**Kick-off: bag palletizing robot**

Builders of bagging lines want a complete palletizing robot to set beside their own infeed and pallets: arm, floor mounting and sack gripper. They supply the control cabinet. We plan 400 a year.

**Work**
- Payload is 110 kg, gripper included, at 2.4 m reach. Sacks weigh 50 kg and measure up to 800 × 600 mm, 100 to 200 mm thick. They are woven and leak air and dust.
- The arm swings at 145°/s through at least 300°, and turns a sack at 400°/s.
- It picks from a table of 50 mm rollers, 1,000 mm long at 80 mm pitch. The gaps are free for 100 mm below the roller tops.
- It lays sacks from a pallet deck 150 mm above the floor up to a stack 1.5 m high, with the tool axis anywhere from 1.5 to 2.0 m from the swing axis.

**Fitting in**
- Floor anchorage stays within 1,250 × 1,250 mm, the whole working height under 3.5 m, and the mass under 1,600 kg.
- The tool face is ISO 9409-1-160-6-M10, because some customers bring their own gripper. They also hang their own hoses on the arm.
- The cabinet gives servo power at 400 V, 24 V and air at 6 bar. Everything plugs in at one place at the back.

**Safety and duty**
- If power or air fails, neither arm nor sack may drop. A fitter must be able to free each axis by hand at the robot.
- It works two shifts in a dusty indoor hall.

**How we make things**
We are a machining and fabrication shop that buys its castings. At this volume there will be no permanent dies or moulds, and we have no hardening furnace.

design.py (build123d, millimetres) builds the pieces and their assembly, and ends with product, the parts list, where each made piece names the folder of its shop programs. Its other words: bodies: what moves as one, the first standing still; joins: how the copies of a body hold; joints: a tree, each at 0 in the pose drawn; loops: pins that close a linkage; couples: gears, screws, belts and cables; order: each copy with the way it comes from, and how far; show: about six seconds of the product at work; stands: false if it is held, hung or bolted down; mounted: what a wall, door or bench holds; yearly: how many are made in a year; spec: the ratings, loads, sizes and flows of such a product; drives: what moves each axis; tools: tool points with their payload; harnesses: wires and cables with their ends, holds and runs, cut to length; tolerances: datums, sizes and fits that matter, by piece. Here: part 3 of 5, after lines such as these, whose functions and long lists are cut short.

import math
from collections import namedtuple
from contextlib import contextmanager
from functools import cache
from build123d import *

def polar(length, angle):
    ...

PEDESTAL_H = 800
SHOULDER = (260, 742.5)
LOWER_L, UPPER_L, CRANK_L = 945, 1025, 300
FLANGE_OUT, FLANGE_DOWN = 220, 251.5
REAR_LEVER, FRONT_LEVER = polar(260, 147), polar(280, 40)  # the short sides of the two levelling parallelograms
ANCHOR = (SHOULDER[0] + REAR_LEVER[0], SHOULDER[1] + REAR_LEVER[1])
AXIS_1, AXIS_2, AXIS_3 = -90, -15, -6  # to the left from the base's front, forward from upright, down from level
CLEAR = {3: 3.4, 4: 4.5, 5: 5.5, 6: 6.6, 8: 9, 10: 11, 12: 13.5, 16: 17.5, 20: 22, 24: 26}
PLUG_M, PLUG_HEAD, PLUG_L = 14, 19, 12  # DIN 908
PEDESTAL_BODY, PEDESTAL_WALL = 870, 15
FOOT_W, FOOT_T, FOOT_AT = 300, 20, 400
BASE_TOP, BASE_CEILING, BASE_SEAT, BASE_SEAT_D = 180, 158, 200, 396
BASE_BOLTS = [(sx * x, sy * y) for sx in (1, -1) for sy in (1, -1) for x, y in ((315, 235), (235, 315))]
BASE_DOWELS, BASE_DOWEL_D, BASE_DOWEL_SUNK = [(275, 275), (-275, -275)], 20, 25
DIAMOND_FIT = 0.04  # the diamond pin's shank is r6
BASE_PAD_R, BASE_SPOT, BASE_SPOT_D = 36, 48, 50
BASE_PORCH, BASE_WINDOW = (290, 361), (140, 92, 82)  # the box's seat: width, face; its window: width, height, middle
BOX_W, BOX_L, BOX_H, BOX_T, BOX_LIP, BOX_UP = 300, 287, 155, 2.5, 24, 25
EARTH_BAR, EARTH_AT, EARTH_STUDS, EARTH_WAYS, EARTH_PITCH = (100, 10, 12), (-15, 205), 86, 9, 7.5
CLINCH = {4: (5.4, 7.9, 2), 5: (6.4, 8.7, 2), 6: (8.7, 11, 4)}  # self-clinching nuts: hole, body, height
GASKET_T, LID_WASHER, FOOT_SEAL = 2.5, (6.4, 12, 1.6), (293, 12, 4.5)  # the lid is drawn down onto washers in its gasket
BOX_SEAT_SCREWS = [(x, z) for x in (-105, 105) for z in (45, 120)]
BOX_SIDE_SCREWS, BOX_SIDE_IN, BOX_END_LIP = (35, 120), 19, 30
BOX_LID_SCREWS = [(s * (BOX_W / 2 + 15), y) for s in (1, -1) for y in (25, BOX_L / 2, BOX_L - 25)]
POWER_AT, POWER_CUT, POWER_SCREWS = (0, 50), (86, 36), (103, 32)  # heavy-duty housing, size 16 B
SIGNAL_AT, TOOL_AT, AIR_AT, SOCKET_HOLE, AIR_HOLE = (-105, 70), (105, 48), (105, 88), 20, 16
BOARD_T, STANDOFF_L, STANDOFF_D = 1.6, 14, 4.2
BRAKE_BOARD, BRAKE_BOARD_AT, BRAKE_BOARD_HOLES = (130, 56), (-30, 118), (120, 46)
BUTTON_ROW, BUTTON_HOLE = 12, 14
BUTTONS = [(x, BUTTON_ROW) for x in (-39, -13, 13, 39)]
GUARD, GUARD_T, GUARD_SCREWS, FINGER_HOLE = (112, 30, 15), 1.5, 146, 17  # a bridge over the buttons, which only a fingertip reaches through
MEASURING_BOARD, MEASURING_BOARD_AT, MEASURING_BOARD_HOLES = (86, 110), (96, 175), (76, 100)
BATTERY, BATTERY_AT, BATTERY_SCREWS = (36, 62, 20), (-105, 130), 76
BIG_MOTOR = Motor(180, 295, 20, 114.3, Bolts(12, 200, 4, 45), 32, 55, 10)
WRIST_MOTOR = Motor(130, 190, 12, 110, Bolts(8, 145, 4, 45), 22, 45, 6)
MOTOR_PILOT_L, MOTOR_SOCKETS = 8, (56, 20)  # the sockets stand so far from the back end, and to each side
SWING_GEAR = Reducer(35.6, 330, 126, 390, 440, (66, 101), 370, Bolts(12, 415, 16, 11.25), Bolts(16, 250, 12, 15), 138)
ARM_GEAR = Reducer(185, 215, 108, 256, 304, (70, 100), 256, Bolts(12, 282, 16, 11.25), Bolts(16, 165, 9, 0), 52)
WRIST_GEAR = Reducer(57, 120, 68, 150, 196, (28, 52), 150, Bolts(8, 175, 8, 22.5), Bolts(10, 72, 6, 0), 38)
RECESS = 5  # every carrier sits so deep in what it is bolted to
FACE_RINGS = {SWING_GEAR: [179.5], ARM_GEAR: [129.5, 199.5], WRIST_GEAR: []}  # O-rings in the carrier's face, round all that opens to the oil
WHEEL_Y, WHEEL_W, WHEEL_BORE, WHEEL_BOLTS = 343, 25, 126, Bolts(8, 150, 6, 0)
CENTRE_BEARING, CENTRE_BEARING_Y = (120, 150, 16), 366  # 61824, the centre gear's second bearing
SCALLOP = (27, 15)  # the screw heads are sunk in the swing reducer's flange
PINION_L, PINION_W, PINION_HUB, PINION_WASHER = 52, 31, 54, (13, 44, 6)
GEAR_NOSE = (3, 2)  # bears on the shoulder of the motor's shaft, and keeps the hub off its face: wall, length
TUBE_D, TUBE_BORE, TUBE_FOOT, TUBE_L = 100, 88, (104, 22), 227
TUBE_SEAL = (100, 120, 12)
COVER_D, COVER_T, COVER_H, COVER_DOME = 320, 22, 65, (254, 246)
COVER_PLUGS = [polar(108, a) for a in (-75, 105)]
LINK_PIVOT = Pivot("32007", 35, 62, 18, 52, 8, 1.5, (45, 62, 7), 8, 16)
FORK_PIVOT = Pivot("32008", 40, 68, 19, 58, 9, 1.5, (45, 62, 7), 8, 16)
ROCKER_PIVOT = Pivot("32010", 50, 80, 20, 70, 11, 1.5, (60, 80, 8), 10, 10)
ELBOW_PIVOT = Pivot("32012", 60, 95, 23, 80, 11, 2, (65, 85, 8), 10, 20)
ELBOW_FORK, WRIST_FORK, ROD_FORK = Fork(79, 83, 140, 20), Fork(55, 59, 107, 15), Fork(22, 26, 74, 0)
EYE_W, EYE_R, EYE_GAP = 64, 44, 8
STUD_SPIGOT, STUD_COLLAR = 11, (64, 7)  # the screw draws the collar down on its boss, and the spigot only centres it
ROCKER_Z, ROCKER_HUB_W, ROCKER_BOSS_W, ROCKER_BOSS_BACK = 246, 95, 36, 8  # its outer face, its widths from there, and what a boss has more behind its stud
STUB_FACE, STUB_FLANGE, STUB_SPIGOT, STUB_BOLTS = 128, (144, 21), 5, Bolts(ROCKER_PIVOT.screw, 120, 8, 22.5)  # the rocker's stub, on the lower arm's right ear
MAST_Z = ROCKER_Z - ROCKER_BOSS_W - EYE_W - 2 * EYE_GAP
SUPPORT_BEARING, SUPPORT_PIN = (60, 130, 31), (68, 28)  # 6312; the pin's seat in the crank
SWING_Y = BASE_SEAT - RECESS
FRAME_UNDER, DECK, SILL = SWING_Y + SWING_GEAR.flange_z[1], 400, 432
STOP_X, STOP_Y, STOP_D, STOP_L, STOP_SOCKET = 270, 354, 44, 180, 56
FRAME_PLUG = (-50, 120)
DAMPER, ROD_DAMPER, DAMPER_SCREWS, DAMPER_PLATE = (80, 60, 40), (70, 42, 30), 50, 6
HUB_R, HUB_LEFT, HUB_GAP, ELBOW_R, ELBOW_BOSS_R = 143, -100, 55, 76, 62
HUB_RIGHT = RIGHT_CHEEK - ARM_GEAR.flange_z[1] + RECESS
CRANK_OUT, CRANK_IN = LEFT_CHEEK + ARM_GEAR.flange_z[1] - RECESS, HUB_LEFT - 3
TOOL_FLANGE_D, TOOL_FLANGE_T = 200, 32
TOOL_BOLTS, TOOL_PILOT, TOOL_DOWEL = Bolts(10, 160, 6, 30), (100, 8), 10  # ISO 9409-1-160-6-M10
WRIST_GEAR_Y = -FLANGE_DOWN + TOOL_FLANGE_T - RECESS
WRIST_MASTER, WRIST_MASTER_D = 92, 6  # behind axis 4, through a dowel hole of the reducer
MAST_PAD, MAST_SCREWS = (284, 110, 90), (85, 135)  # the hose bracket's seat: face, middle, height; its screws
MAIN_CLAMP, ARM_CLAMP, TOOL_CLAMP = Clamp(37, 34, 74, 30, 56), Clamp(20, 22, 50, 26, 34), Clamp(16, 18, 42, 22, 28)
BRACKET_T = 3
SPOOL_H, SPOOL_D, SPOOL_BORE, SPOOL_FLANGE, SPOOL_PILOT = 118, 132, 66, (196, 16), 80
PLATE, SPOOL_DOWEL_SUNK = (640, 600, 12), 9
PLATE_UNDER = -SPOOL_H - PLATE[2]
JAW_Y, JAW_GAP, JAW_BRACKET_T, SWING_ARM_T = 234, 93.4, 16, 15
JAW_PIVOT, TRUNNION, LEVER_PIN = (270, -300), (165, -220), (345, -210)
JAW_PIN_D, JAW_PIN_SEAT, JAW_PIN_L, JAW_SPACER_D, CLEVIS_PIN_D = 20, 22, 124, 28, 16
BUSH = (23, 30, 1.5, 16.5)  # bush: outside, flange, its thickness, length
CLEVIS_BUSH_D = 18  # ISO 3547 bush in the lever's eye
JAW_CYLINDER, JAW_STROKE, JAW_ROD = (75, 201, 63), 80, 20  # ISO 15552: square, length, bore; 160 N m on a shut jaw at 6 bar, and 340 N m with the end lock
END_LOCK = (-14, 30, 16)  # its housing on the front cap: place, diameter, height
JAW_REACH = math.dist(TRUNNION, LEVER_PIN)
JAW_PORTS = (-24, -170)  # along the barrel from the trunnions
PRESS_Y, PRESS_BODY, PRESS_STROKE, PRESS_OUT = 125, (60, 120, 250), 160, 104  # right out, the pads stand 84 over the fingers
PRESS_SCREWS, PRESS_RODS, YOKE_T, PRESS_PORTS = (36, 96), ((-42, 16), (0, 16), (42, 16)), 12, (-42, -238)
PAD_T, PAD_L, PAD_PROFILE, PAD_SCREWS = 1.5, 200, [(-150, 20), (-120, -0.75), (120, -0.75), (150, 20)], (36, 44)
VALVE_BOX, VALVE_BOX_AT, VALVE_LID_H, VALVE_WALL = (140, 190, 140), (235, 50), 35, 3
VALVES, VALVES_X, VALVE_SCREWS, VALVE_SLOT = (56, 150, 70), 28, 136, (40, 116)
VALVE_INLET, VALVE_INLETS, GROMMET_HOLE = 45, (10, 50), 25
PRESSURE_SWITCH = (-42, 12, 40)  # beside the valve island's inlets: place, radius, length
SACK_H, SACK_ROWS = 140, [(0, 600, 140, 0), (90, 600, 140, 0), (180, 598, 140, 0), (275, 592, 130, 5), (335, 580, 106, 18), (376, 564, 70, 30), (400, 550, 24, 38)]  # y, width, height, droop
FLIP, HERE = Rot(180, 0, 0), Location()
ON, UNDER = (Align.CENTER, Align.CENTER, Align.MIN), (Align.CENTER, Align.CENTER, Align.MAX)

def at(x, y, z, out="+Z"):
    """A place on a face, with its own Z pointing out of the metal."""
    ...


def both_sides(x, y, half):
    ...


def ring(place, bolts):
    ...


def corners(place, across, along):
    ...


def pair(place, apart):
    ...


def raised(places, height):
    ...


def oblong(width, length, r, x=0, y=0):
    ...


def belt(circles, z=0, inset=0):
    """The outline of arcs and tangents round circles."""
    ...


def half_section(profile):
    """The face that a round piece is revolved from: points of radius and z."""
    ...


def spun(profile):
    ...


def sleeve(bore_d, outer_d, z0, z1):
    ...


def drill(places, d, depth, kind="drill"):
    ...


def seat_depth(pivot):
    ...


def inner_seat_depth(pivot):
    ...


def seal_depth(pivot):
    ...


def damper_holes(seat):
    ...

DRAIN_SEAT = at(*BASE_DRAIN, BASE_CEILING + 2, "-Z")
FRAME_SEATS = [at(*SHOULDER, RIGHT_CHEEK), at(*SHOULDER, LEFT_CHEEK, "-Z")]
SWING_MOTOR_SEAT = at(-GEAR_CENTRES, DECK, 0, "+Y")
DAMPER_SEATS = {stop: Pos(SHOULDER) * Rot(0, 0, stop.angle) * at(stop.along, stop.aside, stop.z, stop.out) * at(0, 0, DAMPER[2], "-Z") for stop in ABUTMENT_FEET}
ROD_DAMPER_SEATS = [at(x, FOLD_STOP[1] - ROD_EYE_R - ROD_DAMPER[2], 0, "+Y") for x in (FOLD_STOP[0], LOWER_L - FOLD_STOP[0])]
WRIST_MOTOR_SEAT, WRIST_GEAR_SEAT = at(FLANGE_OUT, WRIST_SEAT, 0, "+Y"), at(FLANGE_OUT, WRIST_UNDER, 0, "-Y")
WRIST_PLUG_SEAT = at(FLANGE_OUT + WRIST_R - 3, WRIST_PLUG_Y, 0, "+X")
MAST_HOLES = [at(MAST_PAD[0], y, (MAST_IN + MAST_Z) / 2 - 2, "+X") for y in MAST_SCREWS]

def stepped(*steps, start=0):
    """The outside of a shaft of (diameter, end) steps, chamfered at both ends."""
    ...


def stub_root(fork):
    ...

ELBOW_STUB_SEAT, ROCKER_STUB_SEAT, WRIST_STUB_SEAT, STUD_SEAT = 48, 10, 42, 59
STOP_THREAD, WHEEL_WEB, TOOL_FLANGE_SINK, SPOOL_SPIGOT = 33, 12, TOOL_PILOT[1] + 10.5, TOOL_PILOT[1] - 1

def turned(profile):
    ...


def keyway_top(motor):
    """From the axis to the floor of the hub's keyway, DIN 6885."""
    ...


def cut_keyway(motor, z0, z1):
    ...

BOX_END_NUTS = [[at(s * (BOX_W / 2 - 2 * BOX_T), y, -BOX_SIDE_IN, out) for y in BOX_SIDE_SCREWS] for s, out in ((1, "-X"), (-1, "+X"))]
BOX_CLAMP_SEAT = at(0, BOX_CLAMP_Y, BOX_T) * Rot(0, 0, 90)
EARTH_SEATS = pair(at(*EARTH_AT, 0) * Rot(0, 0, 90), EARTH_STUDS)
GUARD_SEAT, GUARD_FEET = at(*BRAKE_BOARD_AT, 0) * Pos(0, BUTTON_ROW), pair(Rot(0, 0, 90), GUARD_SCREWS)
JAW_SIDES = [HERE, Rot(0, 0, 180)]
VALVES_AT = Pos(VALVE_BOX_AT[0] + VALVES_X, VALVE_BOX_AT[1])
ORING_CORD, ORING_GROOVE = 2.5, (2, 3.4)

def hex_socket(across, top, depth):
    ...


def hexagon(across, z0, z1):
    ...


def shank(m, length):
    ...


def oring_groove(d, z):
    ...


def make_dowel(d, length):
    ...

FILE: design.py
@cache
def make_diamond_pin(d, length):
    """Its upper part bears only across Y, so it takes up an error in the distance to the round dowel."""
    with BuildPart() as pin:
        add(make_dowel(d, length))
        with BuildSketch(Plane.XY.offset(BASE_DOWEL_SUNK)):
            Circle(d)
            Polygon((0.35 * d, 0), (0, 0.7 * d), (-0.35 * d, 0), (0, -0.7 * d), align=None, mode=Mode.SUBTRACT)
        extrude(amount=length, mode=Mode.SUBTRACT)
        with Locations((0, 0, BASE_DOWEL_SUNK)):
            Cylinder((d + DIAMOND_FIT) / 2, BASE_DOWEL_SUNK - 4, align=UNDER)
    return pin.part


@cache
def make_ball_race(size, outer):
    """The outer ring of a ball bearing, or its inner ring with the row of balls."""
    bore_d, outer_d, width = size
    seat, r = (outer_d / 2, (bore_d + outer_d) / 4 + 0.03) if outer else (bore_d / 2, (bore_d + outer_d) / 4)
    return turned([(seat, 0), (r, 0), (r, width / 2 - 3), (r + 3, width / 2), (r, width / 2 + 3), (r, width), (seat, width)])


@cache
def make_oring(pilot):
    with BuildPart() as oring:
        Torus(pilot / 2 - ORING_GROOVE[0] / 2, ORING_CORD / 2)
    return oring.part


@cache
def make_lip_seal(shaft, outer, width):
    r, rim = shaft / 2, outer / 2
    return turned([(r, 0), (rim, 0), (rim, width), (rim - 2, width), (rim - 2, 2), (r + 2.5, 2), (r + 2.5, width - 1), (r, width - 1)])


@cache
def make_end_cap(pivot):
    """A steel cup in a rubber skin, with the 0.3 oversize of DIN 3760."""
    r = (pivot.outer + 0.3) / 2
    return turned([(0, -1), (4, -1), (5, 0), (r - 1, 0), (r, -1), (r, -pivot.cap), (r - 2, -pivot.cap), (r - 2, -2), (0, -2)])


def raceway(pivot, z):
    return (pivot.outer + pivot.d) / 4 + 1 + 0.22 * z


@cache
def make_bearing_cup(pivot):
    top = 0.76 * pivot.width
    return turned([(raceway(pivot, 0), 0), (pivot.outer / 2 - 1, 0), (pivot.outer / 2, 1), (pivot.outer / 2, top), (raceway(pivot, top), top)])


@cache
def make_bearing_cone(pivot):
    """The inner ring with its crown of rollers."""
    r, crown = pivot.d / 2, pivot.width - 3
    return turned([(r, 1), (raceway(pivot, 1) - 0.03, 1), (raceway(pivot, crown) - 0.03, crown), (raceway(pivot, 0) - 1, crown), (raceway(pivot, 0) - 1, pivot.width), (r + 1, pivot.width), (r, pivot.width - 1)])


@cache
def make_locknut(pivot):
    r = pivot.nut / 2
    with BuildPart() as nut:
        revolve(half_section([(pivot.d / 2, 0), (r - 3.5, 0), (r, 2), (r, pivot.nut_h), (pivot.d / 2, pivot.nut_h)]), Axis.Z)
        with PolarLocations(r, 4):
            Box(5, 6, pivot.nut_h, align=ON, mode=Mode.SUBTRACT)
    return nut.part


@cache
def make_oil_plug():
    with BuildPart() as plug:
        revolve(half_section([*shank(PLUG_M, PLUG_L), (PLUG_HEAD / 2, 0), (PLUG_HEAD / 2, 3), (0, 3)]), Axis.Z)
        hex_socket(6, 3, 6)
    return plug.part


@cache
def make_damper(size):
    with BuildPart() as damper:
        Box(*size, align=ON)
        fillet(damper.edges().filter_by(Axis.Z), 6)
        chamfer(damper.edges().group_by(Axis.Z)[-1], 2)
        drill(damper_holes(at(0, 0, size[2])), CLEAR[6], size[2])
        drill(damper_holes(at(0, 0, size[2])), 11, size[2] - DAMPER_PLATE)
    return damper.part


@cache
def make_clinch_nut(m):
    hole, body, height = CLINCH[m]
    return turned([(m / 2, -0.9), (hole / 2, -0.9), (hole / 2, 0), (body / 2, 0), (body / 2, height), (m / 2, height)])


@cache
def make_foot_seal():
    with BuildPart() as tape:
        Box(*FOOT_SEAL, align=ON)
    return tape.part


@cache
def make_earth_stud():
    return turned([(0, 0), (2.5, 0), (2.5, 15.4), (1.9, 16), (0, 16)])


EARTH_FOOT = 4


@cache
def make_earth_bar():
    length, width, height = EARTH_BAR
    with BuildPart() as bar:
        Box(length, width, EARTH_FOOT, align=ON)
        Box(EARTH_WAYS * EARTH_PITCH + 1, width, height, align=ON)
        with GridLocations(EARTH_PITCH, 1, EARTH_WAYS, 1):
            Cylinder(3, height + 3, align=ON)
        with GridLocations(EARTH_STUDS, 1, 2, 1):
            Hole(CLEAR[5] / 2)
    return bar.part


@cache
def make_earth_nut():
    with BuildPart() as nut:
        hexagon(8, 0, 4.7)
        Cylinder(3.6, 6.2, align=ON)
        Hole(2.5)
    return nut.part


def motor_sockets(motor):
    """The mouths of the power and the resolver socket."""
    if motor is WRIST_MOTOR:
        return [at(0, motor.square / 2 + 18, z, "-X") for z in (112, 78)]
    back, aside = MOTOR_SOCKETS
    return [at(s * aside, -motor.square / 2 - 18, motor.length - back, "-Z") for s in (1, -1)]


def motor_zones(motor):
    """The case's bore, and where stator, brake and resolver begin and end."""
    return round(0.82 * motor.square), *((round(a * motor.length), round(b * motor.length)) for a, b in ((0.12, 0.6), (0.64, 0.78), (0.87, 0.94)))


@cache
def make_motor_case(motor):
    inside, stator, brake, resolver = motor_zones(motor)
    waist, notch = motor.square - 4, motor.bolts.m * 2
    with BuildPart() as case:
        seam = motor.length - 16  # under the end cover
        for z0, z1, size in ((motor.flange, motor.length / 4, motor.square), (motor.length / 4, resolver[0], waist), (resolver[0], seam, motor.square), (seam, seam + 1.5, waist), (seam + 1.5, motor.length - 4, motor.square)):
            with BuildSketch(Plane.XY.offset(z0)):
                Rectangle(size, size)
                with GridLocations(*[2 * polar(motor.bolts.circle / 2, 45)[0] + 1.4 * notch] * 2, 2, 2):
                    RectangleRounded(2.6 * notch, 2.6 * notch, 0.8 * notch, mode=Mode.SUBTRACT)
            extrude(amount=z1 - z0)
        chamfer(case.edges().group_by(Axis.Z)[-1], 9)
        with Locations((0, 0, motor.length)):  # the resolver's cover and its screws
            Cylinder(0.36 * motor.square, 4, align=UNDER)
            with PolarLocations(0.41 * motor.square, 4, 20):
                Cylinder(4, 4, align=UNDER)
        with BuildSketch():
            RectangleRounded(motor.square, motor.square, 16)
        extrude(amount=motor.flange)
        Cylinder(motor.pilot / 2 - 0.02, MOTOR_PILOT_L, align=UNDER)
        oring_groove(motor.pilot, -MOTOR_PILOT_L / 2)
        first, second = motor_sockets(motor)
        with Locations(Location((first.position + second.position) / 2, first.orientation) * Pos(0, 0, -12)):
            Box(78, 42, 36, align=UNDER)
        with Locations(first, second):
            Cylinder(11, 12, align=UNDER)
        drill(ring(at(0, 0, motor.flange), motor.bolts), CLEAR[motor.bolts.m], motor.flange)
        drill([at(0, 0, brake[1])], inside, brake[1] - motor.flange)
        drill([at(0, 0, motor.length - 8)], inside - 16, motor.length - 8 - resolver[0])
        drill([at(0, 0, resolver[0])], motor.shaft + 8.06, motor.length)
    return case.part


@cache
def make_motor_stator(motor):
    inside, (z0, z1), *_ = motor_zones(motor)
    r, gap = inside / 2, inside * 0.3 + 0.6
    return turned([(gap + 3, z0), (r - 5, z0), (r - 5, z0 + 15), (r, z0 + 15), (r, z1 - 15), (r - 5, z1 - 15), (r - 5, z1), (gap + 3, z1), (gap, z1 - 15), (gap, z0 + 15)])


@cache
def make_motor_brake(motor):
    inside, _, brake, _ = motor_zones(motor)
    with BuildPart() as unit:
        revolve(sleeve(motor.shaft + 10, inside - 14, *brake), Axis.Z)
    return unit.part


@cache
def make_motor_resolver(motor):
    with BuildPart() as unit:
        revolve(sleeve(21, 52, *motor_zones(motor)[3]), Axis.Z)
    return unit.part


@cache
def make_motor_rotor(motor):
    inside, (z0, z1), _, resolver = motor_zones(motor)
    r, journal, magnets = motor.shaft / 2 - 0.01, motor.shaft / 2 + 4, inside * 0.3
    with BuildPart() as rotor:
        revolve(half_section([(0, -motor.shaft_l), (r - 1, -motor.shaft_l), (r, 1 - motor.shaft_l), (r, -MOTOR_PILOT_L), (journal, -MOTOR_PILOT_L), (journal, z0 + 15), (magnets, z0 + 15),
                              (magnets, z1 - 15), (journal, z1 - 15), (journal, resolver[0] - 1), (10, resolver[0] - 1), (10, resolver[1]), (0, resolver[1])]), Axis.Z)
        with Locations((0, 0, 4 - motor.shaft_l)):
            Box(keyway_top(motor) - 0.3, motor.key - 0.02, motor.shaft_l - 19, align=(Align.MIN, Align.CENTER, Align.MIN))
        drill([at(0, 0, -motor.shaft_l, "-Z")], motor.bolts.m, 28)
    return rotor.part


def pilot_groove_z(gear):
    return gear.flange_z[1] + 4

CARRIER_GRIP, CARRIER_THREAD = 85, {SWING_GEAR: 30, WRIST_GEAR: 20}
WHEEL_SEAT, CENTRE_COLLAR = WHEEL_Y - SWING_Y, (160, 20)


@cache
def make_reducer_case(gear):
    """The pin ring, with the outer races of the main bearings and the output seal."""
    z0, z1 = gear.flange_z
    inner, foot, pilot = gear.output / 2 + 0.02, RECESS + 8, gear.pilot / 2 - 0.02
    with BuildPart() as case:
        revolve(half_section([(inner, foot), (gear.body / 2 - 1, foot), (gear.body / 2 - 0.02, foot + 1), (gear.body / 2 - 0.02, z0), (gear.flange / 2, z0), (gear.flange / 2, z1),
                              (pilot, z1), (pilot, gear.length - 0.6), (pilot - 0.6, gear.length), (inner, gear.length), (inner, z1), (inner + 6, z1 - 6), (inner + 6, foot + 14), (inner, foot + 8)]), Axis.Z)
        oring_groove(gear.pilot, pilot_groove_z(gear))
        drill(ring(at(0, 0, z1), gear.case_bolts), CLEAR[gear.case_bolts.m], z1 - z0)
        if gear is SWING_GEAR:
            drill(ring(at(0, 0, z0, "-Z"), gear.case_bolts), *SCALLOP)
        if gear is WRIST_GEAR:
            drill([at(0, WRIST_MASTER, z1)], CLEAR[WRIST_MASTER_D], z1 - z0)
    return case.part


@cache
def make_reducer_carrier(gear):
    """The output, which carries the cranks and the two cycloid discs."""
    r, top, foot, z1 = gear.output / 2 - 0.02, gear.length - 1, RECESS + 8, gear.flange_z[1]
    with BuildPart() as carrier:
        revolve(half_section([(0, 0), (r - 1, 0), (r, 1), (r, foot + 8), (r + 6, foot + 14), (r + 6, z1 - 6), (r, z1), (r, top), (0, top)]), Axis.Z)
        drill([at(0, 0, top)], gear.hollow, top if gear is SWING_GEAR else top - gear.length / 2 + 16)
        for d in FACE_RINGS[gear]:
            depth, width = ORING_GROOVE
            revolve(sleeve(d - depth - width, d - depth + width, 0, depth), Axis.Z, mode=Mode.SUBTRACT)
        if gear is SWING_GEAR:
            drill([at(0, 0, gear.length / 2 + CENTRE_COLLAR[1] + 0.05)], CENTRE_COLLAR[0] + 0.1, CENTRE_COLLAR[1] + 0.1)
        if gear is ARM_GEAR:
            drill(ring(at(0, 0, top), gear.output_bolts), CLEAR[16], top)
            drill(ring(at(0, 0, top), gear.output_bolts), 26, top - CARRIER_GRIP)
        else:
            drill(ring(FLIP, gear.output_bolts), gear.output_bolts.m, CARRIER_THREAD[gear])
    return carrier.part


@cache
def make_input_gear(gear, motor, motor_z):
    """It is keyed on the shaft of a motor whose flange lies at motor_z, and a centre screw draws it up to the shoulder."""
    top, floor, tip = motor_z - MOTOR_PILOT_L, motor_z - motor.shaft_l - 1, gear.length / 2
    r, teeth, hub, hole = motor.shaft / 2, gear.hollow / 2 - 0.04, gear.hollow / 2 - 1.5, CLEAR[motor.bolts.m] / 2
    wall, nose = GEAR_NOSE
    with BuildPart() as sun:
        revolve(half_section([(hole, tip), (teeth - 1, tip), (teeth, tip + 1), (teeth, tip + 18), (hub, tip + 20), (hub, top - nose), (r + wall, top - nose), (r + wall, top), (r, top), (r, floor), (hole, floor)]), Axis.Z)
        cut_keyway(motor, floor, top)
    return sun.part


@cache
def make_centre_gear():
    """The hollow input of the swing reducer, with the seats of the wheel and of its upper bearing."""
    inner, foot, shoulder = TUBE_D / 2 + 3, SWING_GEAR.length / 2, CENTRE_BEARING_Y - SWING_Y
    top = shoulder + CENTRE_BEARING[2]
    with BuildPart() as centre:
        revolve(half_section([(inner, foot), *stepped((CENTRE_COLLAR[0], foot + CENTRE_COLLAR[1]), (SWING_GEAR.hollow - 3, WHEEL_SEAT - 18), (WHEEL_BOLTS.circle + 22, WHEEL_SEAT),
                                                      (WHEEL_BORE - 0.04, shoulder), (CENTRE_BEARING[0] + 0.02, top), start=foot), (inner, top)]), Axis.Z)
        drill(ring(at(0, 0, WHEEL_SEAT), WHEEL_BOLTS), WHEEL_BOLTS.m, 16)
    return centre.part


CLAMP_SLIT, CLAMP_THREAD = 1.5, 14


def clamp_inserts(clamp):
    return pair(at(0, 0, clamp.height + CLAMP_SLIT / 2, "-Z"), clamp.screws)


def clamp_top(clamp):
    return clamp.height + max(clamp.bore / 2 + 7, CLAMP_THREAD + 3)


@cache
def make_cable_clamp(clamp, inserts=True):
    """Its cap hangs on a film hinge, and two screws draw it down on the cables: through the foot into its inserts, or from above into nuts."""
    with BuildPart() as block:
        Box(clamp.length, clamp.width, clamp_top(clamp), align=ON)
        chamfer(block.edges().filter_by(Axis.X).group_by(Axis.Z)[-1], 4)
        with Locations((0, 1, clamp.height)):
            Box(clamp.length, clamp.width, CLAMP_SLIT, mode=Mode.SUBTRACT)
        drill([at(clamp.length, 0, clamp.height, "+X")], clamp.bore, 2 * clamp.length)
        drill(pair(FLIP, clamp.screws), CLEAR[6], clamp.height if inserts else clamp_top(clamp))
        drill(clamp_inserts(clamp), 6, CLAMP_THREAD)
    return block.part


POWER_DEPTH, SOCKET_DEPTH = 26, 20


@cache
def make_power_socket():
    with BuildPart() as socket:
        Box(POWER_SCREWS[0] + 12, POWER_SCREWS[1] + 12, 4, align=ON)
        with BuildSketch(Plane.XY.offset(-POWER_DEPTH)):
            RectangleRounded(POWER_CUT[0] - 2, POWER_CUT[1] - 2, 4)
        extrude(amount=POWER_DEPTH + 28)
        with Locations((0, 0, 28)):
            Box(POWER_CUT[0] - 8, POWER_CUT[1] - 8, 16, align=UNDER, mode=Mode.SUBTRACT)
        drill(corners(at(0, 0, 4), *POWER_SCREWS), CLEAR[4], 4)
    return socket.part


@cache
def make_bulkhead(m):
    """A round socket or air union that a nut holds in the panel."""
    return turned([*shank(m, SOCKET_DEPTH), (m / 2 + 4, 0), (m / 2 + 4, 5), (m / 2 + 1.5, 5), (m / 2 + 1.5, 22), (m / 2 - 3, 22), (m / 2 - 3, 8), (0, 8)])


@cache
def make_panel_nut(m):
    with BuildPart() as nut:
        hexagon(m + 5, 0, 4)
        Hole(m / 2)
    return nut.part


@cache
def make_button_cap():
    r = BUTTON_HOLE / 2
    return turned([(0, -BOX_T - 6), (3, -BOX_T - 6), (3, -BOX_T - 1.5), (r, -BOX_T - 1.5), (r + 0.7, -BOX_T), (r, -BOX_T), (r, 0), (r + 2.5, 0), (r + 2, 1.5), (r - 2, 4), (0, 4)])


@cache
def make_battery():
    with BuildPart() as pack:
        Box(*BATTERY, align=ON)
        fillet(pack.edges().filter_by(Axis.Y).group_by(Axis.Z)[-1], 6)
        Box(14, BATTERY_SCREWS + 12, BOX_T, align=ON)
        drill(pair(at(0, 0, BOX_T), BATTERY_SCREWS), CLEAR[5], BOX_T)
    return pack.part


@cache
def make_flanged_bush():
    outer, flange, flange_t, length = BUSH
    r = JAW_PIN_D / 2
    return turned([(r, flange_t - length), (outer / 2 - 0.4, flange_t - length), (outer / 2, flange_t + 1 - length), (outer / 2, 0), (flange / 2, 0), (flange / 2, flange_t), (r, flange_t)])


@cache
def make_clevis_bush():
    r, rim, half = CLEVIS_PIN_D / 2, CLEVIS_BUSH_D / 2, SWING_ARM_T / 2
    return turned([(r, -half), (rim - 0.4, -half), (rim, 1 - half), (rim, half), (r, half)])


ALONG_X = Rot(0, 90, 0)
BARREL_NOSE, PISTON_FRONT, PISTON_L, FITTING, CLEVIS = 16, -40, 20, (12, 16), 32
JAW_FITTINGS = [at(x, 0, -JAW_CYLINDER[0] / 2 - FITTING[1], "-Z") for x in JAW_PORTS]
PRESS_FITTINGS = [at(PRESS_BODY[0] / 2 + FITTING[1], 0, z, "+X") for z in PRESS_PORTS]
SWITCH = (28, 5, 6)
SWITCH_SLOTS = [at(PISTON_FRONT - PISTON_L / 2 - stroke, y, SWITCH[2] + 1 - JAW_CYLINDER[0] / 2) for stroke, y in ((0, 22), (JAW_STROKE, -22))]  # under the piston's magnet, with the jaw shut and open


@cache
def make_jaw_barrel():
    """The rod runs along X and the trunnions along Y."""
    square, length, bore_d = JAW_CYLINDER
    with BuildPart() as barrel:
        for x0, x1, size in ((0, 48, square), (48, length - 32, square - 4), (length - 32, length, square)):
            with BuildSketch(Plane.YZ.offset(BARREL_NOSE - x0)):
                RectangleRounded(size, size, 8)
            extrude(amount=x0 - x1)
        with Locations(*[(BARREL_NOSE - 8 - length / 2, slot.position.Y, slot.position.Z) for slot in SWITCH_SLOTS]):
            Box(length - 80, *SWITCH[1:], align=UNDER, mode=Mode.SUBTRACT)
        with Locations((END_LOCK[0], 0, square / 2)):
            Cylinder(END_LOCK[1] / 2, END_LOCK[2], align=ON)
        Cylinder(JAW_PIN_D / 2 - 0.03, JAW_GAP + 30, rotation=(90, 0, 0))
        Cylinder(BUSH[1] / 2, JAW_GAP - 2 * BUSH[2] - 0.4, rotation=(90, 0, 0))
        with Locations(*JAW_FITTINGS):
            Cylinder(FITTING[0] / 2, FITTING[1], align=UNDER)
        drill([at(PISTON_FRONT, 0, 0, "+X")], bore_d, JAW_STROKE + PISTON_L)
        drill([at(BARREL_NOSE, 0, 0, "+X")], JAW_ROD + 0.1, BARREL_NOSE - PISTON_FRONT)
    return barrel.part


@cache
def make_jaw_rod():
    """Piston, rod and clevis, right out."""
    piston = JAW_CYLINDER[2] / 2 - 0.05
    with BuildPart() as rod:
        add(ALONG_X * spun([(0, PISTON_FRONT - PISTON_L), (piston, PISTON_FRONT - PISTON_L), (piston, PISTON_FRONT), (JAW_ROD / 2, PISTON_FRONT), (JAW_ROD / 2, JAW_REACH - 2 * CLEVIS), (0, JAW_REACH - 2 * CLEVIS)]))
        with BuildSketch(Plane.XZ), Locations((JAW_REACH, 0)):
            Rectangle(2 * CLEVIS, CLEVIS, align=(Align.MAX, Align.CENTER))
            Circle(CLEVIS / 2)
            Circle(CLEVIS_PIN_D / 2, mode=Mode.SUBTRACT)
        extrude(amount=CLEVIS / 2, both=True)
        with Locations((JAW_REACH, 0, 0)):
            Box(2 * CLEVIS, CLEVIS / 2, CLEVIS, mode=Mode.SUBTRACT)
    return rod.part


@cache
def make_clevis_pin():
    r, half = CLEVIS_PIN_D / 2 - 0.03, CLEVIS / 2
    return turned([(0, -half - 4), (r - 1, -half - 4), (r, -half - 3), (r, -half - 1.35), (6, -half - 1.35), (6, -half), (r, -half), (r, half), (r + 3, half), (r + 3, half + 3), (0, half + 3)])


@cache
def make_e_clip():
    with BuildPart() as clip:
        revolve(sleeve(12, 23, 0, 1.3), Axis.Z)
        Box(12, 10.5, 1.3, align=(Align.MIN, Align.CENTER, Align.MIN), mode=Mode.SUBTRACT)
    return clip.part


@cache
def make_jaw_switch():
    with BuildPart() as switch:
        Box(*SWITCH, align=UNDER)
    return switch.part


PRESS_PISTON, PRESS_GUIDES = -50, -6  # the tops of the piston and of the guide rods when they are right in
YOKE_TOP = -PRESS_BODY[2] - 2 - PRESS_OUT


@cache
def make_press_body():
    wide, long, high = PRESS_BODY
    with BuildPart() as body:
        Box(wide, long, high, align=UNDER)
        chamfer(body.edges().filter_by(Axis.Z), 3)
        with Locations(*PRESS_FITTINGS):
            Cylinder(FITTING[0] / 2, FITTING[1], align=UNDER)
        drill(corners(HERE, *PRESS_SCREWS), 8, 20)
        drill([at(0, 0, PRESS_PISTON)], 40, PRESS_STROKE + PISTON_L)
        for y, d in PRESS_RODS:
            drill([at(0, y, -high, "-Z")], d + 0.1, high + (PRESS_GUIDES + 2 if y else PRESS_PISTON))
    return body.part


@cache
def make_press_slide():
    with BuildPart() as slide:
        with Locations((0, 0, YOKE_TOP)):
            Box(PRESS_BODY[0] - 6, PRESS_BODY[1] - 4, YOKE_T, align=UNDER)
        for y, d in PRESS_RODS:
            with Locations((0, y, YOKE_TOP)):
                Cylinder(d / 2, (PRESS_GUIDES if y else PRESS_PISTON) - PRESS_OUT - YOKE_TOP, align=ON)
        with Locations((0, 0, PRESS_PISTON - PRESS_OUT)):
            Cylinder(40 / 2 - 0.05, PISTON_L, align=UNDER)
        drill(corners(at(0, 0, YOKE_TOP), *PAD_SCREWS), 5, YOKE_T)
    return slide.part


VALVE_RIM = VALVE_BOX[2] - VALVE_LID_H
VALVE_POSTS = (VALVE_BOX[0] - 16, VALVE_BOX[1] - 16)
GROMMET_SEATS = [at(-VALVE_BOX[0] / 2, y, VALVE_INLET, "-X") for y in VALVE_INLETS]
VALVE_OUTLETS = [at(x, y, 0, "-Z") for y in (-44, -14, 14, 44) for x in (-9, 9)]
VALVE_INPUTS = [at(x, y, 0, "-Z") for y in (-29, 29) for x in (-9, 9)]
VALVE_FEEDS = [at(-VALVES[0] / 2, y, VALVE_INLET - VALVE_WALL, "-X") for y in VALVE_INLETS]


@cache
def make_valve_box():
    wide, long, _ = VALVE_BOX
    with BuildPart() as box:
        extrude(Face(belt(oblong(wide, long, 6))), VALVE_RIM)
        extrude(Face(belt(oblong(wide, long, 6), VALVE_WALL, VALVE_WALL)), VALVE_RIM, mode=Mode.SUBTRACT)
        with GridLocations(*VALVE_POSTS, 2, 2):
            Cylinder(7, VALVE_RIM, align=ON)
        drill(corners(at(0, 0, VALVE_RIM), *VALVE_POSTS), 4, 14)
        extrude(Face(belt(oblong(*VALVE_SLOT, 10, VALVES_X))), VALVE_WALL, mode=Mode.SUBTRACT)
        drill(pair(at(VALVES_X, 0, VALVE_WALL), VALVE_SCREWS), CLEAR[6], VALVE_WALL)
        drill(GROMMET_SEATS, GROMMET_HOLE, VALVE_WALL)
    return box.part


@cache
def make_valve_lid():
    wide, long, _ = VALVE_BOX
    with BuildPart() as lid:
        extrude(Face(belt(oblong(wide, long, 6))), VALVE_LID_H)
        chamfer(lid.edges().filter_by(Plane.XY), 1.5)
        extrude(Face(belt(oblong(wide, long, 6), 0, VALVE_WALL)), VALVE_LID_H - VALVE_WALL, mode=Mode.SUBTRACT)
        with GridLocations(*VALVE_POSTS, 2, 2):
            Cylinder(6, VALVE_LID_H - 1, align=ON)
        drill(corners(at(0, 0, VALVE_LID_H), *VALVE_POSTS), CLEAR[4], VALVE_LID_H)
        drill(corners(at(0, 0, VALVE_LID_H), *VALVE_POSTS), 8, 5)
    return lid.part


@cache
def make_valve_island():
    with BuildPart() as island:
        Box(*VALVES[:2], VALVES[2] - 14, align=ON)
        with GridLocations(1, 30, 1, 4):
            Box(VALVES[0], 26, VALVES[2] + 14, align=ON)
        with GridLocations(1, 30, 1, 2):  # the knobs of the press valves' regulators
            Cylinder(10, VALVES[2] + 34, align=ON)
        with Locations(at(-VALVES[0] / 2, PRESSURE_SWITCH[0], VALVE_INLET - VALVE_WALL, "-X")):
            Cylinder(*PRESSURE_SWITCH[1:], align=ON)
        drill(pair(FLIP, VALVE_SCREWS), 6, 16)
    return island.part


@cache
def make_grommet(hole, wall):
    r = hole / 2
    return turned([(r - 4, -wall - 2), (r, -wall - 2), (r + 0.8, -wall), (r, -wall), (r, 0), (r + 3, 0), (r + 2, 2.5), (r - 4, 2.5)])


@cache
def make_sack():
    rows = [(-y, *rest) for y, *rest in SACK_ROWS[:0:-1]] + SACK_ROWS
    with BuildPart() as sack:
        for y, width, height, droop in rows:
            with BuildSketch(Plane.XZ.offset(y)), Locations((0, -droop)):
                SlotOverall(width, height)
        loft()
    return sack.part


# ======== Where each link stands
BASE = Pos(0, 0, PEDESTAL_H) * Rot(0, 0, -AXIS_1)
FRAME = BASE * Rot(0, 0, AXIS_1) * Plane((0, 0, 0), x_dir=(0, -1, 0), z_dir=(-1, 0, 0)).location
ARM_ANGLE = 90 - AXIS_2
LOWER = FRAME * Pos(SHOULDER) * Rot(0, 0, ARM_ANGLE)
CRANK = FRAME * Pos(SHOULDER) * Rot(0, 0, 180 - AXIS_3)
ELBOW = FRAME * Pos(SHOULDER) * Pos(polar(LOWER_L, ARM_ANGLE))
UPPER = ELBOW * Rot(0, 0, -AXIS_3)
ROD = FRAME * Pos(SHOULDER) * Pos(polar(-CRANK_L, -AXIS_3)) * Rot(0, 0, ARM_ANGLE)
LOWER_LINK = FRAME * Pos(*ANCHOR, ROCKER_Z + EYE_GAP + EYE_W / 2) * Rot(0, 0, ARM_ANGLE)
UPPER_LINK = ELBOW * Pos(*FRONT_LEVER, MAST_Z + EYE_GAP + EYE_W / 2) * Rot(0, 0, -AXIS_3)
WRIST = ELBOW * Pos(polar(UPPER_L, -AXIS_3))
TOOL = Pos((WRIST * Pos(FLANGE_OUT, -FLANGE_DOWN)).position)
PLATE_TOP = TOOL * Pos(0, 0, -SPOOL_H)
BOX = BASE * Pos(0, BASE_PORCH[1], BOX_UP)
PANEL = BOX * Plane((0, BOX_L, 0), x_dir=(-1, 0, 0), z_dir=(0, 1, 0)).location
UP, DOWN, RIGHT, LEFT, FRONT = [0, 0, 1], [0, 0, -1], [-1, 0, 0], [1, 0, 0], [0, -1, 0]

# ======== The copies, in the order in which they are fitted. Cap screws are class 12.9; all screws go in with locking liquid, and those of the reducers to their torque.
PLACES, BODIES, JOINS, ORDER = {}, {"base": []}, [], []
benches = [ORDER]


def point(place, *offset):
    return [round(v, 3) for v in (place * Pos(*offset or (0, 0, 0))).position]


def way(place, direction=(0, 0, 1)):
    return [round(v, 6) for v in (place * Pos(direction)).position - place.position]


def copies(name, body, *places):
    """Books copies of a piece on a body, and gives their names."""
    known = PLACES.setdefault(name, [])
    names = [f"{name}-{len(known) + k + 1}" for k in range(len(places))]
    known.extend(places)
    BODIES.setdefault(body, []).extend(names)
    return names


def put(names, direction=None, travel=60, path=None):
    benches[-1].append({"put": names, **({"path": path} if path else {"from": direction, "travel": travel} if direction and benches[-1] else {})})


def fit(name, body, *places, travel=60, direction=None, path=None, join=None):
    """Fits copies in one step, along their own Z unless told otherwise; join is (copy, kind)."""
    names = copies(name, body, *places)
    put(names, direction or way(places[0]), travel, path)
    JOINS.extend([one, *join] for one in names if join)
    return names[0]


def screws(m, length, body, places, kind="Cap"):
    return fit(f"{kind} screw M{m}x{length}", body, *places, travel=length + 2)


@contextmanager
def bench(name, direction=None, travel=300, path=None):
    """What is fitted inside is built aside, and then goes on as a whole."""
    benches.append([])
    yield
    steps = benches.pop()
    benches[-1].append({"group": name, "steps": steps})
    put([f"@{name}"], direction, travel, path)


def fit_bearing(pivot, seat, housing, shaft, **how):
    """A taper roller bearing whose cup stands on seat; housing and shaft are (body, copy)."""
    cup, cone = copies(f"Cup {pivot.name}", housing[0], seat) + copies(f"Cone {pivot.name}", shaft[0], seat)
    put([cup, cone], way(seat), **how)
    JOINS.append([cup, housing[1], "press"])


def fit_seal(size, place, housing, **how):
    fit("Lip seal {}x{}x{}".format(*size), housing[0], place, join=(housing[1], "press"), **how)


def close_pivot(pivot, face, housing, shaft, cap=True, **how):
    """Bearing, locknut and end cap, from the outer face of an ear or eye."""
    fit_bearing(pivot, face * Pos(0, 0, -seat_depth(pivot)), housing, shaft, **how)
    fit(f"Locknut M{pivot.d}", shaft[0], face * Pos(0, 0, pivot.width - seat_depth(pivot)), join=(shaft[1], "glue"), **how)
    if cap:
        fit(f"End cap {pivot.outer}", housing[0], face, join=(housing[1], "press"), **how)


def fit_ear(pivot, face, housing, shaft, cap=True):
    fit_seal(pivot.seal, face * Pos(0, 0, -seal_depth(pivot)), housing)
    close_pivot(pivot, face, housing, shaft, cap)


def line_eye(pivot, outer_face, width, housing, shaft):
    """The inner bearing and the seal of an eye."""
    inner_face = outer_face * Pos(0, 0, -width) * FLIP
    fit_bearing(pivot, inner_face * Pos(0, 0, -inner_seat_depth(pivot)), housing, shaft)
    fit_seal(pivot.seal, inner_face * FLIP, housing, direction=way(inner_face))


def fit_stub(name, body, root, seat, m, length):
    stub = fit(name, body, root, travel=110)
    screws(m, length, body, raised([root], seat))
    return body, stub


def fit_stud(body, face):
    return fit_stub("Link stud", body, face * Pos(0, 0, -STUD_SPIGOT), STUD_SEAT, LINK_PIVOT.screw, 90)


def fit_reducer(size, gear, case, carrier, centre_gear=None):
    """A reducer with its O-rings; case, carrier and centre gear are (body, place)."""
    put(copies(f"{size} reducer case", *case) + copies(f"{size} reducer carrier", *carrier) + (copies(f"{size} reducer input", *centre_gear) if centre_gear else []))
    fit(f"O-ring {gear.pilot:.0f}", case[0], case[1] * Pos(0, 0, pilot_groove_z(gear)), travel=120)
    for d in FACE_RINGS[gear]:
        fit(f"O-ring {d:.0f}", carrier[0], carrier[1] * at(0, 0, ORING_GROOVE[0] / 2, "-Z"))


def fit_motor(size, motor, body, rotor_body, seat, turn=0):
    """A motor with its O-ring; turn sets its sockets round."""
    fixed = [name for part in ("case", "stator", "brake", "resolver") for name in copies(f"{size} motor {part}", body, seat * Rot(0, 0, turn))]
    put(fixed + copies(f"{size} motor rotor", rotor_body, seat))
    fit(f"O-ring {motor.pilot:.0f}", body, seat * Pos(0, 0, -MOTOR_PILOT_L / 2) * FLIP)


def fit_input_gear(size, gear, motor, body, place, length):
    """The reducer's loose sun gear goes on the motor, and into the reducer with it."""
    fit(f"{size} reducer input", body, place, direction=way(place * FLIP))
    screws(motor.bolts.m, length, body, [place * at(0, 0, gear.length / 2, "-Z")])


def fit_damper(name, body, seat):
    fit(name, body, seat, travel=20)
    screws(6, 16, body, raised(damper_holes(seat), DAMPER_PLATE))


def fit_rod_pin(place):
    """Chilled in liquid nitrogen, it slides in by hand up to its collar."""
    fit("Rod pin", "drive rod", place, travel=150, join=("Drive rod-1", "press"))


CLAMPED = {}


def fit_clamp(use, name, clamp, body, seat, wall, length, kind="Cap", **how):
    """A clamp comes with the harness, and its screws shut it from behind the wall that it stands on, or else from above."""
    block = fit(name, body, seat, **how)
    screw = screws(6, length, body, pair(seat * (at(0, 0, -wall, "-Z") if wall else at(0, 0, clamp_top(clamp))), clamp.screws), kind)
    CLAMPED[use] = {"by": block, "at": point(seat, 0, 0, clamp.height), "along": way(seat, (1, 0, 0)), "after": screw}


# ---- Pedestal: MAG fillet welds
QUARTERS = [Rot(0, 0, 90 * k) for k in range(4)]
fit("Pedestal top", "base", BASE)
for k, quarter in enumerate(QUARTERS):
    side = fit("Pedestal side", "base", quarter * at(0, PEDESTAL_WALL - PEDESTAL_BODY / 2, FOOT_T, "-Y"), direction=DOWN, travel=PEDESTAL_H, join=("Pedestal top-1", "weld"))
    JOINS.append([side, f"Pedestal side-{(k + 1) % 4 + 1}", "weld"])
for k, quarter in enumerate(QUARTERS):
    foot = fit("Pedestal foot", "base", quarter * Pos(FOOT_AT, FOOT_AT), direction=DOWN)
    JOINS.extend([foot, f"Pedestal side-{(k + step) % 4 + 1}", "weld"] for step in (1, 2))
for name, (x, y) in zip(("Base dowel", "Diamond pin"), BASE_DOWELS):  # the dowel, m6 in a blind H7 hole, is only tapped in
    fit(name, "base", BASE * Pos(x, y, -BASE_DOWEL_SUNK) * Rot(0, 0, 45), join=("Pedestal top-1", "press"))

# ---- Axis 1, built on the upturned frame
SWING = FRAME * at(0, SWING_Y, 0, "+Y")
with bench("foot", UP):
    fit("Frame", "frame", FRAME)
    fit("Stop pin", "frame", FRAME * at(STOP_X, STOP_Y + STOP_SOCKET, 0, "-Y"), travel=100)
    screws(16, 45, "frame", [FRAME * at(STOP_X, SILL - 1, 0, "+Y")])
    for seat in DAMPER_SEATS.values():
        fit_damper("Damper", "frame", FRAME * seat)
    with bench("swing reducer", DOWN):
        fit_reducer("Swing", SWING_GEAR, ("frame", SWING), ("base", SWING), ("centre gear", SWING))
        fit("Swing wheel", "centre gear", SWING * Pos(0, 0, WHEEL_SEAT))
        screws(8, 25, "centre gear", ring(SWING * Pos(0, 0, WHEEL_SEAT + WHEEL_WEB), WHEEL_BOLTS))
        CENTRE_SUPPORT = FRAME * at(0, CENTRE_BEARING_Y, 0, "+Y")
        put(copies("Centre bearing outer", "frame", CENTRE_SUPPORT) + copies("Centre bearing inner", "centre gear", CENTRE_SUPPORT), UP)
        JOINS.append(["Centre bearing inner-1", "Swing reducer input-1", "press"])
    screws(12, 40, "frame", ring(SWING * Pos(0, 0, SWING_GEAR.flange_z[0] + SCALLOP[1]) * FLIP, SWING_GEAR.case_bolts))
    with bench("base", DOWN, TUBE_L + 20):
        fit("Base", "base", BASE)
        fit("Cable tube", "base", SWING * Pos(0, 0, -TUBE_FOOT[1]), join=("Base-1", "glue"))  # retaining compound, which also seals it
        fit("Oil plug", "base", BASE * DRAIN_SEAT)
    screws(16, 60, "base", ring(BASE * at(0, 0, BASE_CEILING + 2, "-Z"), SWING_GEAR.output_bolts))
    fit_seal(TUBE_SEAL, FRAME * at(0, DECK, 0, "-Y"), ("frame", "Frame-1"), direction=UP)
for x, y in BASE_BOLTS:
    for name, z in (("Base washer", BASE_SPOT), ("Base bolt", BASE_SPOT + 4)):
        fit(name, "base", BASE * Pos(x, y, z), path=[[0, 0, 90], way(BASE, (x, y, 0))])
SWING_MOTOR = FRAME * SWING_MOTOR_SEAT
PINION = SWING_MOTOR * Pos(0, 0, -MOTOR_PILOT_L - PINION_L)
with bench("swing motor", UP, 100):
    fit_motor("Main", BIG_MOTOR, "frame", "rotor 1", SWING_MOTOR)
    fit("Swing pinion", "rotor 1", PINION, direction=DOWN)
    fit("Pinion washer", "rotor 1", PINION * FLIP)
    screws(12, 30, "rotor 1", [PINION * FLIP * Pos(0, 0, PINION_WASHER[2])])
screws(12, 35, "frame", ring(SWING_MOTOR * Pos(0, 0, BIG_MOTOR.flange), BIG_MOTOR.bolts))
fit("Oil plug", "frame", FRAME * at(FRAME_PLUG[0], DECK - 7, FRAME_PLUG[1], "+Y"))

# ---- Lower arm, crank and drive rod go between the cheeks together
with bench("lower arm", UP, 500):
    fit("Lower arm", "lower arm", LOWER)
    for seat in ROD_DAMPER_SEATS:
        fit_damper("Rod damper", "lower arm", LOWER * seat)
    SUPPORT = LOWER * at(0, 0, HUB_LEFT)
    put(copies("Support bearing outer", "lower arm", SUPPORT) + copies("Support bearing inner", "crank", SUPPORT), LEFT)
    JOINS.append(["Support bearing inner-1", "Crank pin-1", "press"])
    with bench("crank", path=[[SUPPORT_BEARING[2] + 7, 0, 0], way(LOWER, (0, 400, 0))]):
        fit("Crank", "crank", CRANK)
        fit("Crank pin", "crank", CRANK * Pos(0, 0, CRANK_IN - SUPPORT_PIN[1]), join=("Crank-1", "press"))
        fit("Drive rod", "drive rod", ROD, direction=way(ROD, (1, 0, 0)), travel=150)
        fit_rod_pin(ROD)
        for face in both_sides(CRANK_L, 0, ROD_FORK.face):
            fit_ear(FORK_PIVOT, CRANK * face, ("crank", "Crank-1"), ("drive rod", "Rod pin-1"))

# ---- Shoulder drives: axis 2 on the right, axis 3 on the left
for axis, seat, body, link, turn in ((2, FRAME * FRAME_SEATS[0], "lower arm", LOWER * at(0, 0, HUB_RIGHT), 0), (3, FRAME * FRAME_SEATS[1], "crank", CRANK * at(0, 0, CRANK_OUT, "-Z"), 180)):
    case, carrier, motor_seat = seat * Pos(0, 0, -ARM_GEAR.flange_z[1]), link * Pos(0, 0, -RECESS), seat * Pos(0, 0, COVER_H)
    with bench(f"reducer {axis}", way(seat), 150):
        fit_reducer("Arm", ARM_GEAR, ("frame", case), (body, carrier))
    screws(16, 110, body, ring(carrier * Pos(0, 0, CARRIER_GRIP), ARM_GEAR.output_bolts))
    fit("Motor flange", "frame", seat * Rot(0, 0, turn), travel=80)
    screws(12, 70, "frame", ring(seat * Pos(0, 0, COVER_T), ARM_GEAR.case_bolts))
    fit("Oil plug", "frame", *[motor_seat * Rot(0, 0, turn) * Pos(spot) for spot in COVER_PLUGS])
    with bench(f"motor {axis}", way(seat), 150):
        fit_motor("Main", BIG_MOTOR, "frame", f"rotor {axis}", motor_seat, turn)
        fit_input_gear("Arm", ARM_GEAR, BIG_MOTOR, f"rotor {axis}", case, 80)
    screws(12, 35, "frame", ring(motor_seat * Pos(0, 0, BIG_MOTOR.flange), BIG_MOTOR.bolts))

# ---- Upper arm, elbow and tail
fit("Upper arm", "upper arm", UPPER, direction=way(LOWER, (1, 0, 0)), travel=200)
for face, cap in zip(both_sides(0, 0, ELBOW_FORK.face), (False, True)):
    stub = fit_stub("Elbow stub", "upper arm", UPPER * face * Pos(0, 0, stub_root(ELBOW_FORK) - ELBOW_FORK.face), ELBOW_STUB_SEAT, ELBOW_PIVOT.screw, 70)
    fit_ear(ELBOW_PIVOT, UPPER * face, ("lower arm", "Lower arm-1"), stub, cap)
fit("Rocker stub", "lower arm", LOWER * at(LOWER_L, 0, STUB_FACE))
screws(STUB_BOLTS.m, 30, "lower arm", ring(LOWER * at(LOWER_L, 0, STUB_FACE + ROCKER_STUB_SEAT), STUB_BOLTS))
fit_rod_pin(ROD * Pos(LOWER_L, 0))
for face in both_sides(-CRANK_L, 0, ROD_FORK.face):
    fit_ear(FORK_PIVOT, UPPER * face, ("upper arm", "Upper arm-1"), ("drive rod", "Rod pin-2"))

# ---- Wrist
WRIST_REDUCER, WRIST_MOTOR_AT = TOOL * Pos(0, 0, TOOL_FLANGE_T - RECESS), WRIST * WRIST_MOTOR_SEAT
HOSE_PLATE = WRIST * Plane((MAST_PAD[0] + BRACKET_T, 0, 0), x_dir=(0, 0, 1), z_dir=(-1, 0, 0)).location
with bench("wrist", FRONT, 200):
    fit("Wrist housing", "wrist", WRIST)
    with bench("reducer 4", DOWN, 100):
        fit_reducer("Wrist", WRIST_GEAR, ("wrist", WRIST_REDUCER), ("tool", WRIST_REDUCER))
    screws(8, 40, "wrist", ring(WRIST_REDUCER * Pos(0, 0, WRIST_GEAR.flange_z[0]) * FLIP, WRIST_GEAR.case_bolts))
    with bench("tool flange", DOWN, 60):
        fit("Tool flange", "tool", TOOL)
        fit("Tool dowel", "tool", TOOL * Pos(TOOL_BOLTS.circle / 2, 0, -SPOOL_DOWEL_SUNK), direction=DOWN, join=("Tool flange-1", "press"))  # tapped in; the spool's blind hole keeps it
    screws(10, 25, "tool", ring(TOOL * at(0, 0, TOOL_FLANGE_SINK, "-Z"), WRIST_GEAR.output_bolts))
    with bench("motor 4", UP, 100):
        fit_motor("Wrist", WRIST_MOTOR, "wrist", "rotor 4", WRIST_MOTOR_AT)
        fit_input_gear("Wrist", WRIST_GEAR, WRIST_MOTOR, "rotor 4", WRIST * at(FLANGE_OUT, WRIST_GEAR_Y, 0, "+Y"), 45)
    screws(8, 25, "wrist", ring(WRIST_MOTOR_AT * Pos(0, 0, WRIST_MOTOR.flange), WRIST_MOTOR.bolts))
    fit("Oil plug", "wrist", WRIST * WRIST_PLUG_SEAT)
    fit("Hose bracket", "wrist", HOSE_PLATE, direction=FRONT)
    screws(8, 16, "wrist", [WRIST * place for place in raised(MAST_HOLES, BRACKET_T)])
for face in both_sides(0, 0, WRIST_FORK.face):
    stub = fit_stub("Wrist stub", "upper arm", WRIST * face * Pos(0, 0, stub_root(WRIST_FORK) - WRIST_FORK.face), WRIST_STUB_SEAT, FORK_PIVOT.screw, 60)
    fit_ear(FORK_PIVOT, WRIST * face, ("wrist", "Wrist housing-1"), stub)

# ---- Levelling links and rocker
mast_stud = fit_stud("wrist", WRIST * at(*FRONT_LEVER, MAST_Z))
UPPER_EYES = [UPPER_LINK * at(UPPER_L, 0, EYE_W / 2), UPPER_LINK * at(0, 0, -EYE_W / 2, "-Z")]
ROCKER_FACE = ELBOW * at(0, 0, ROCKER_Z)
with bench("rocker", RIGHT, 150):
    fit("Rocker", "rocker", ROCKER_FACE * Pos(0, 0, -ROCKER_BOSS_W / 2))
    line_eye(ROCKER_PIVOT, ROCKER_FACE, ROCKER_HUB_W, ("rocker", "Rocker-1"), ("lower arm", "Rocker stub-1"))
    front_stud = fit_stud("rocker", ELBOW * at(*FRONT_LEVER, ROCKER_Z - ROCKER_BOSS_W, "-Z"))
    rear_stud = fit_stud("rocker", ELBOW * at(*REAR_LEVER, ROCKER_Z))
    with bench("upper link", LEFT, 100):
        fit("Upper link", "upper link", UPPER_LINK)
        for face, stud in zip(UPPER_EYES, (mast_stud, front_stud)):
            line_eye(LINK_PIVOT, face, EYE_W, ("upper link", "Upper link-1"), stud)
    close_pivot(LINK_PIVOT, UPPER_EYES[1], ("upper link", "Upper link-1"), front_stud)
close_pivot(ROCKER_PIVOT, ROCKER_FACE, ("rocker", "Rocker-1"), ("lower arm", "Rocker stub-1"))
close_pivot(LINK_PIVOT, UPPER_EYES[0], ("upper link", "Upper link-1"), mast_stud)
LOWER_EYES = [(LOWER_LINK * at(0, 0, EYE_W / 2), fit_stud("frame", FRAME * at(*ANCHOR, ROCKER_Z))), (LOWER_LINK * at(LOWER_L, 0, EYE_W / 2), rear_stud)]
with bench("lower link", RIGHT, 100):
    fit("Lower link", "lower link", LOWER_LINK)
    for face, stud in LOWER_EYES:
        line_eye(LINK_PIVOT, face, EYE_W, ("lower link", "Lower link-1"), stud)
for face, stud in LOWER_EYES:
    close_pivot(LINK_PIVOT, face, ("lower link", "Lower link-1"), stud)

# ---- Connector box, with both boards and the battery
BOX_FRONT, REAR = BOX * at(0, 0, 0, "-Y"), way(PANEL)


def fit_box_end(name, place):
    plate = fit(name, "base", place)
    for side in BOX_END_NUTS:
        fit("Clinch nut M5", "base", *[place * nut for nut in side], travel=10, join=(plate, "press"))


def screw_box_end(y):
    for s, out in ((1, "+X"), (-1, "-X")):
        screws(5, 8, "base", [BOX * at(s * BOX_W / 2, y, z, out) for z in BOX_SIDE_SCREWS], "Button")

with bench("trough", REAR, 60):
    fit("Box trough", "base", BOX)
    nuts = [at(x, y, BOX_H - BOX_T, "-Z") for x, y in BOX_LID_SCREWS] + pair(at(*BATTERY_AT, 0, "-Z"), BATTERY_SCREWS)
    fit("Clinch nut M5", "base", *[BOX * nut for nut in nuts], travel=10, join=("Box trough-1", "press"))
    fit("Clinch nut M6", "base", *pair(BOX * BOX_CLAMP_SEAT * at(0, 0, -BOX_T, "-Z"), MAIN_CLAMP.screws), travel=10, join=("Box trough-1", "press"))
    fit("Earth stud", "base", *[BOX * seat for seat in EARTH_SEATS], direction=DOWN, join=("Box trough-1", "press"))
    fit("Earth bar", "base", BOX * Pos(*EARTH_AT, BOX_T))
    fit("Earth nut", "base", *[BOX * seat for seat in raised(EARTH_SEATS, BOX_T + EARTH_FOOT)], travel=20)
    fit("Foot seal", "base", *[BOX * Pos(0, y, BOX_T) for y in (FOOT_SEAL[1] / 2, BOX_L - FOOT_SEAL[1] / 2)], travel=BOX_H, join=("Box trough-1", "glue"))
    with bench("box front", UP, BOX_H):
        fit_box_end("Box front", BOX_FRONT)
        fit("Main grommet", "base", BOX_FRONT * at(0, BOX_T + MAIN_CLAMP.height, -BOX_T, "-Z"), join=("Box front-1", "snap"))
    screw_box_end(BOX_SIDE_IN)
    posts = corners(BOX * Pos(MEASURING_BOARD_AT), *MEASURING_BOARD_HOLES)
    fit("Standoff", "base", *posts, direction=DOWN, join=("Box trough-1", "press"))
    fit("Measuring board", "base", BOX * Pos(*MEASURING_BOARD_AT, STANDOFF_L))
    screws(3, 8, "base", raised(posts, STANDOFF_L + BOARD_T))
    fit("Battery", "base", BOX * Pos(*BATTERY_AT, BOX_T))
    screws(5, 8, "base", pair(BOX * Pos(*BATTERY_AT, 2 * BOX_T), BATTERY_SCREWS), "Button")
screws(8, 16, "base", [BOX_FRONT * at(x, y, -BOX_T, "-Z") for x, y in BOX_SEAT_SCREWS])
with bench("connector plate", UP, BOX_H):
    fit_box_end("Connector plate", PANEL)
    nuts = corners(Pos(POWER_AT), *POWER_SCREWS) + [GUARD_SEAT * foot for foot in GUARD_FEET]
    fit("Clinch nut M4", "base", *[PANEL * nut * at(0, 0, -BOX_T, "-Z") for nut in nuts], travel=10, join=("Connector plate-1", "press"))
    posts = corners(PANEL * Pos(BRAKE_BOARD_AT) * FLIP, *BRAKE_BOARD_HOLES)
    fit("Standoff", "base", *posts, direction=REAR, join=("Connector plate-1", "press"))
    fit("Button cap", "base", *[PANEL * Pos(BRAKE_BOARD_AT) * Pos(spot) for spot in BUTTONS], join=("Connector plate-1", "snap"))
    fit("Button guard", "base", PANEL * GUARD_SEAT)
    screws(4, 8, "base", [PANEL * GUARD_SEAT * foot for foot in raised(GUARD_FEET, GUARD_T)], "Button")
    fit("Brake board", "base", PANEL * Pos(*BRAKE_BOARD_AT, -STANDOFF_L - BOARD_T), direction=way(BOX_FRONT))
    screws(3, 8, "base", raised(posts, STANDOFF_L + BOARD_T))
    fit("Power socket", "base", PANEL * Pos(POWER_AT))
    screws(4, 10, "base", corners(PANEL * Pos(*POWER_AT, 4), *POWER_SCREWS))
    for name, m, spots in (("Signal socket", SOCKET_HOLE, (SIGNAL_AT, TOOL_AT)), ("Air union", AIR_HOLE, (AIR_AT,))):
        fit(name, "base", *[PANEL * Pos(spot) for spot in spots])
        fit(f"Panel nut M{m}", "base", *[PANEL * at(*spot, -BOX_T, "-Z") for spot in spots], travel=25)
screw_box_end(BOX_L - BOX_SIDE_IN)

# ---- Gripper
STAND = Rot(90, 0, 0)
CYLINDER_TILT = math.degrees(math.atan2(TRUNNION[1] - LEVER_PIN[1], LEVER_PIN[0] - TRUNNION[0]))
CYLINDERS = [TOOL * side * Pos(TRUNNION[0], -JAW_Y, TRUNNION[1]) * Rot(0, CYLINDER_TILT, 0) for side in JAW_SIDES]
SWITCHES = [[place * slot for slot in SWITCH_SLOTS] for place in CYLINDERS]
PRESSES = [TOOL * Pos(0, s * PRESS_Y, PLATE_UNDER) for s in (-1, 1)]
VALVE_CASE, ISLAND = PLATE_TOP * Pos(VALVE_BOX_AT), PLATE_TOP * VALVES_AT * Pos(0, 0, VALVE_WALL)
fit("Spool", "tool", TOOL, direction=DOWN)
screws(10, 35, "tool", ring(TOOL * at(0, 0, -SPOOL_FLANGE[1], "-Z"), TOOL_BOLTS))
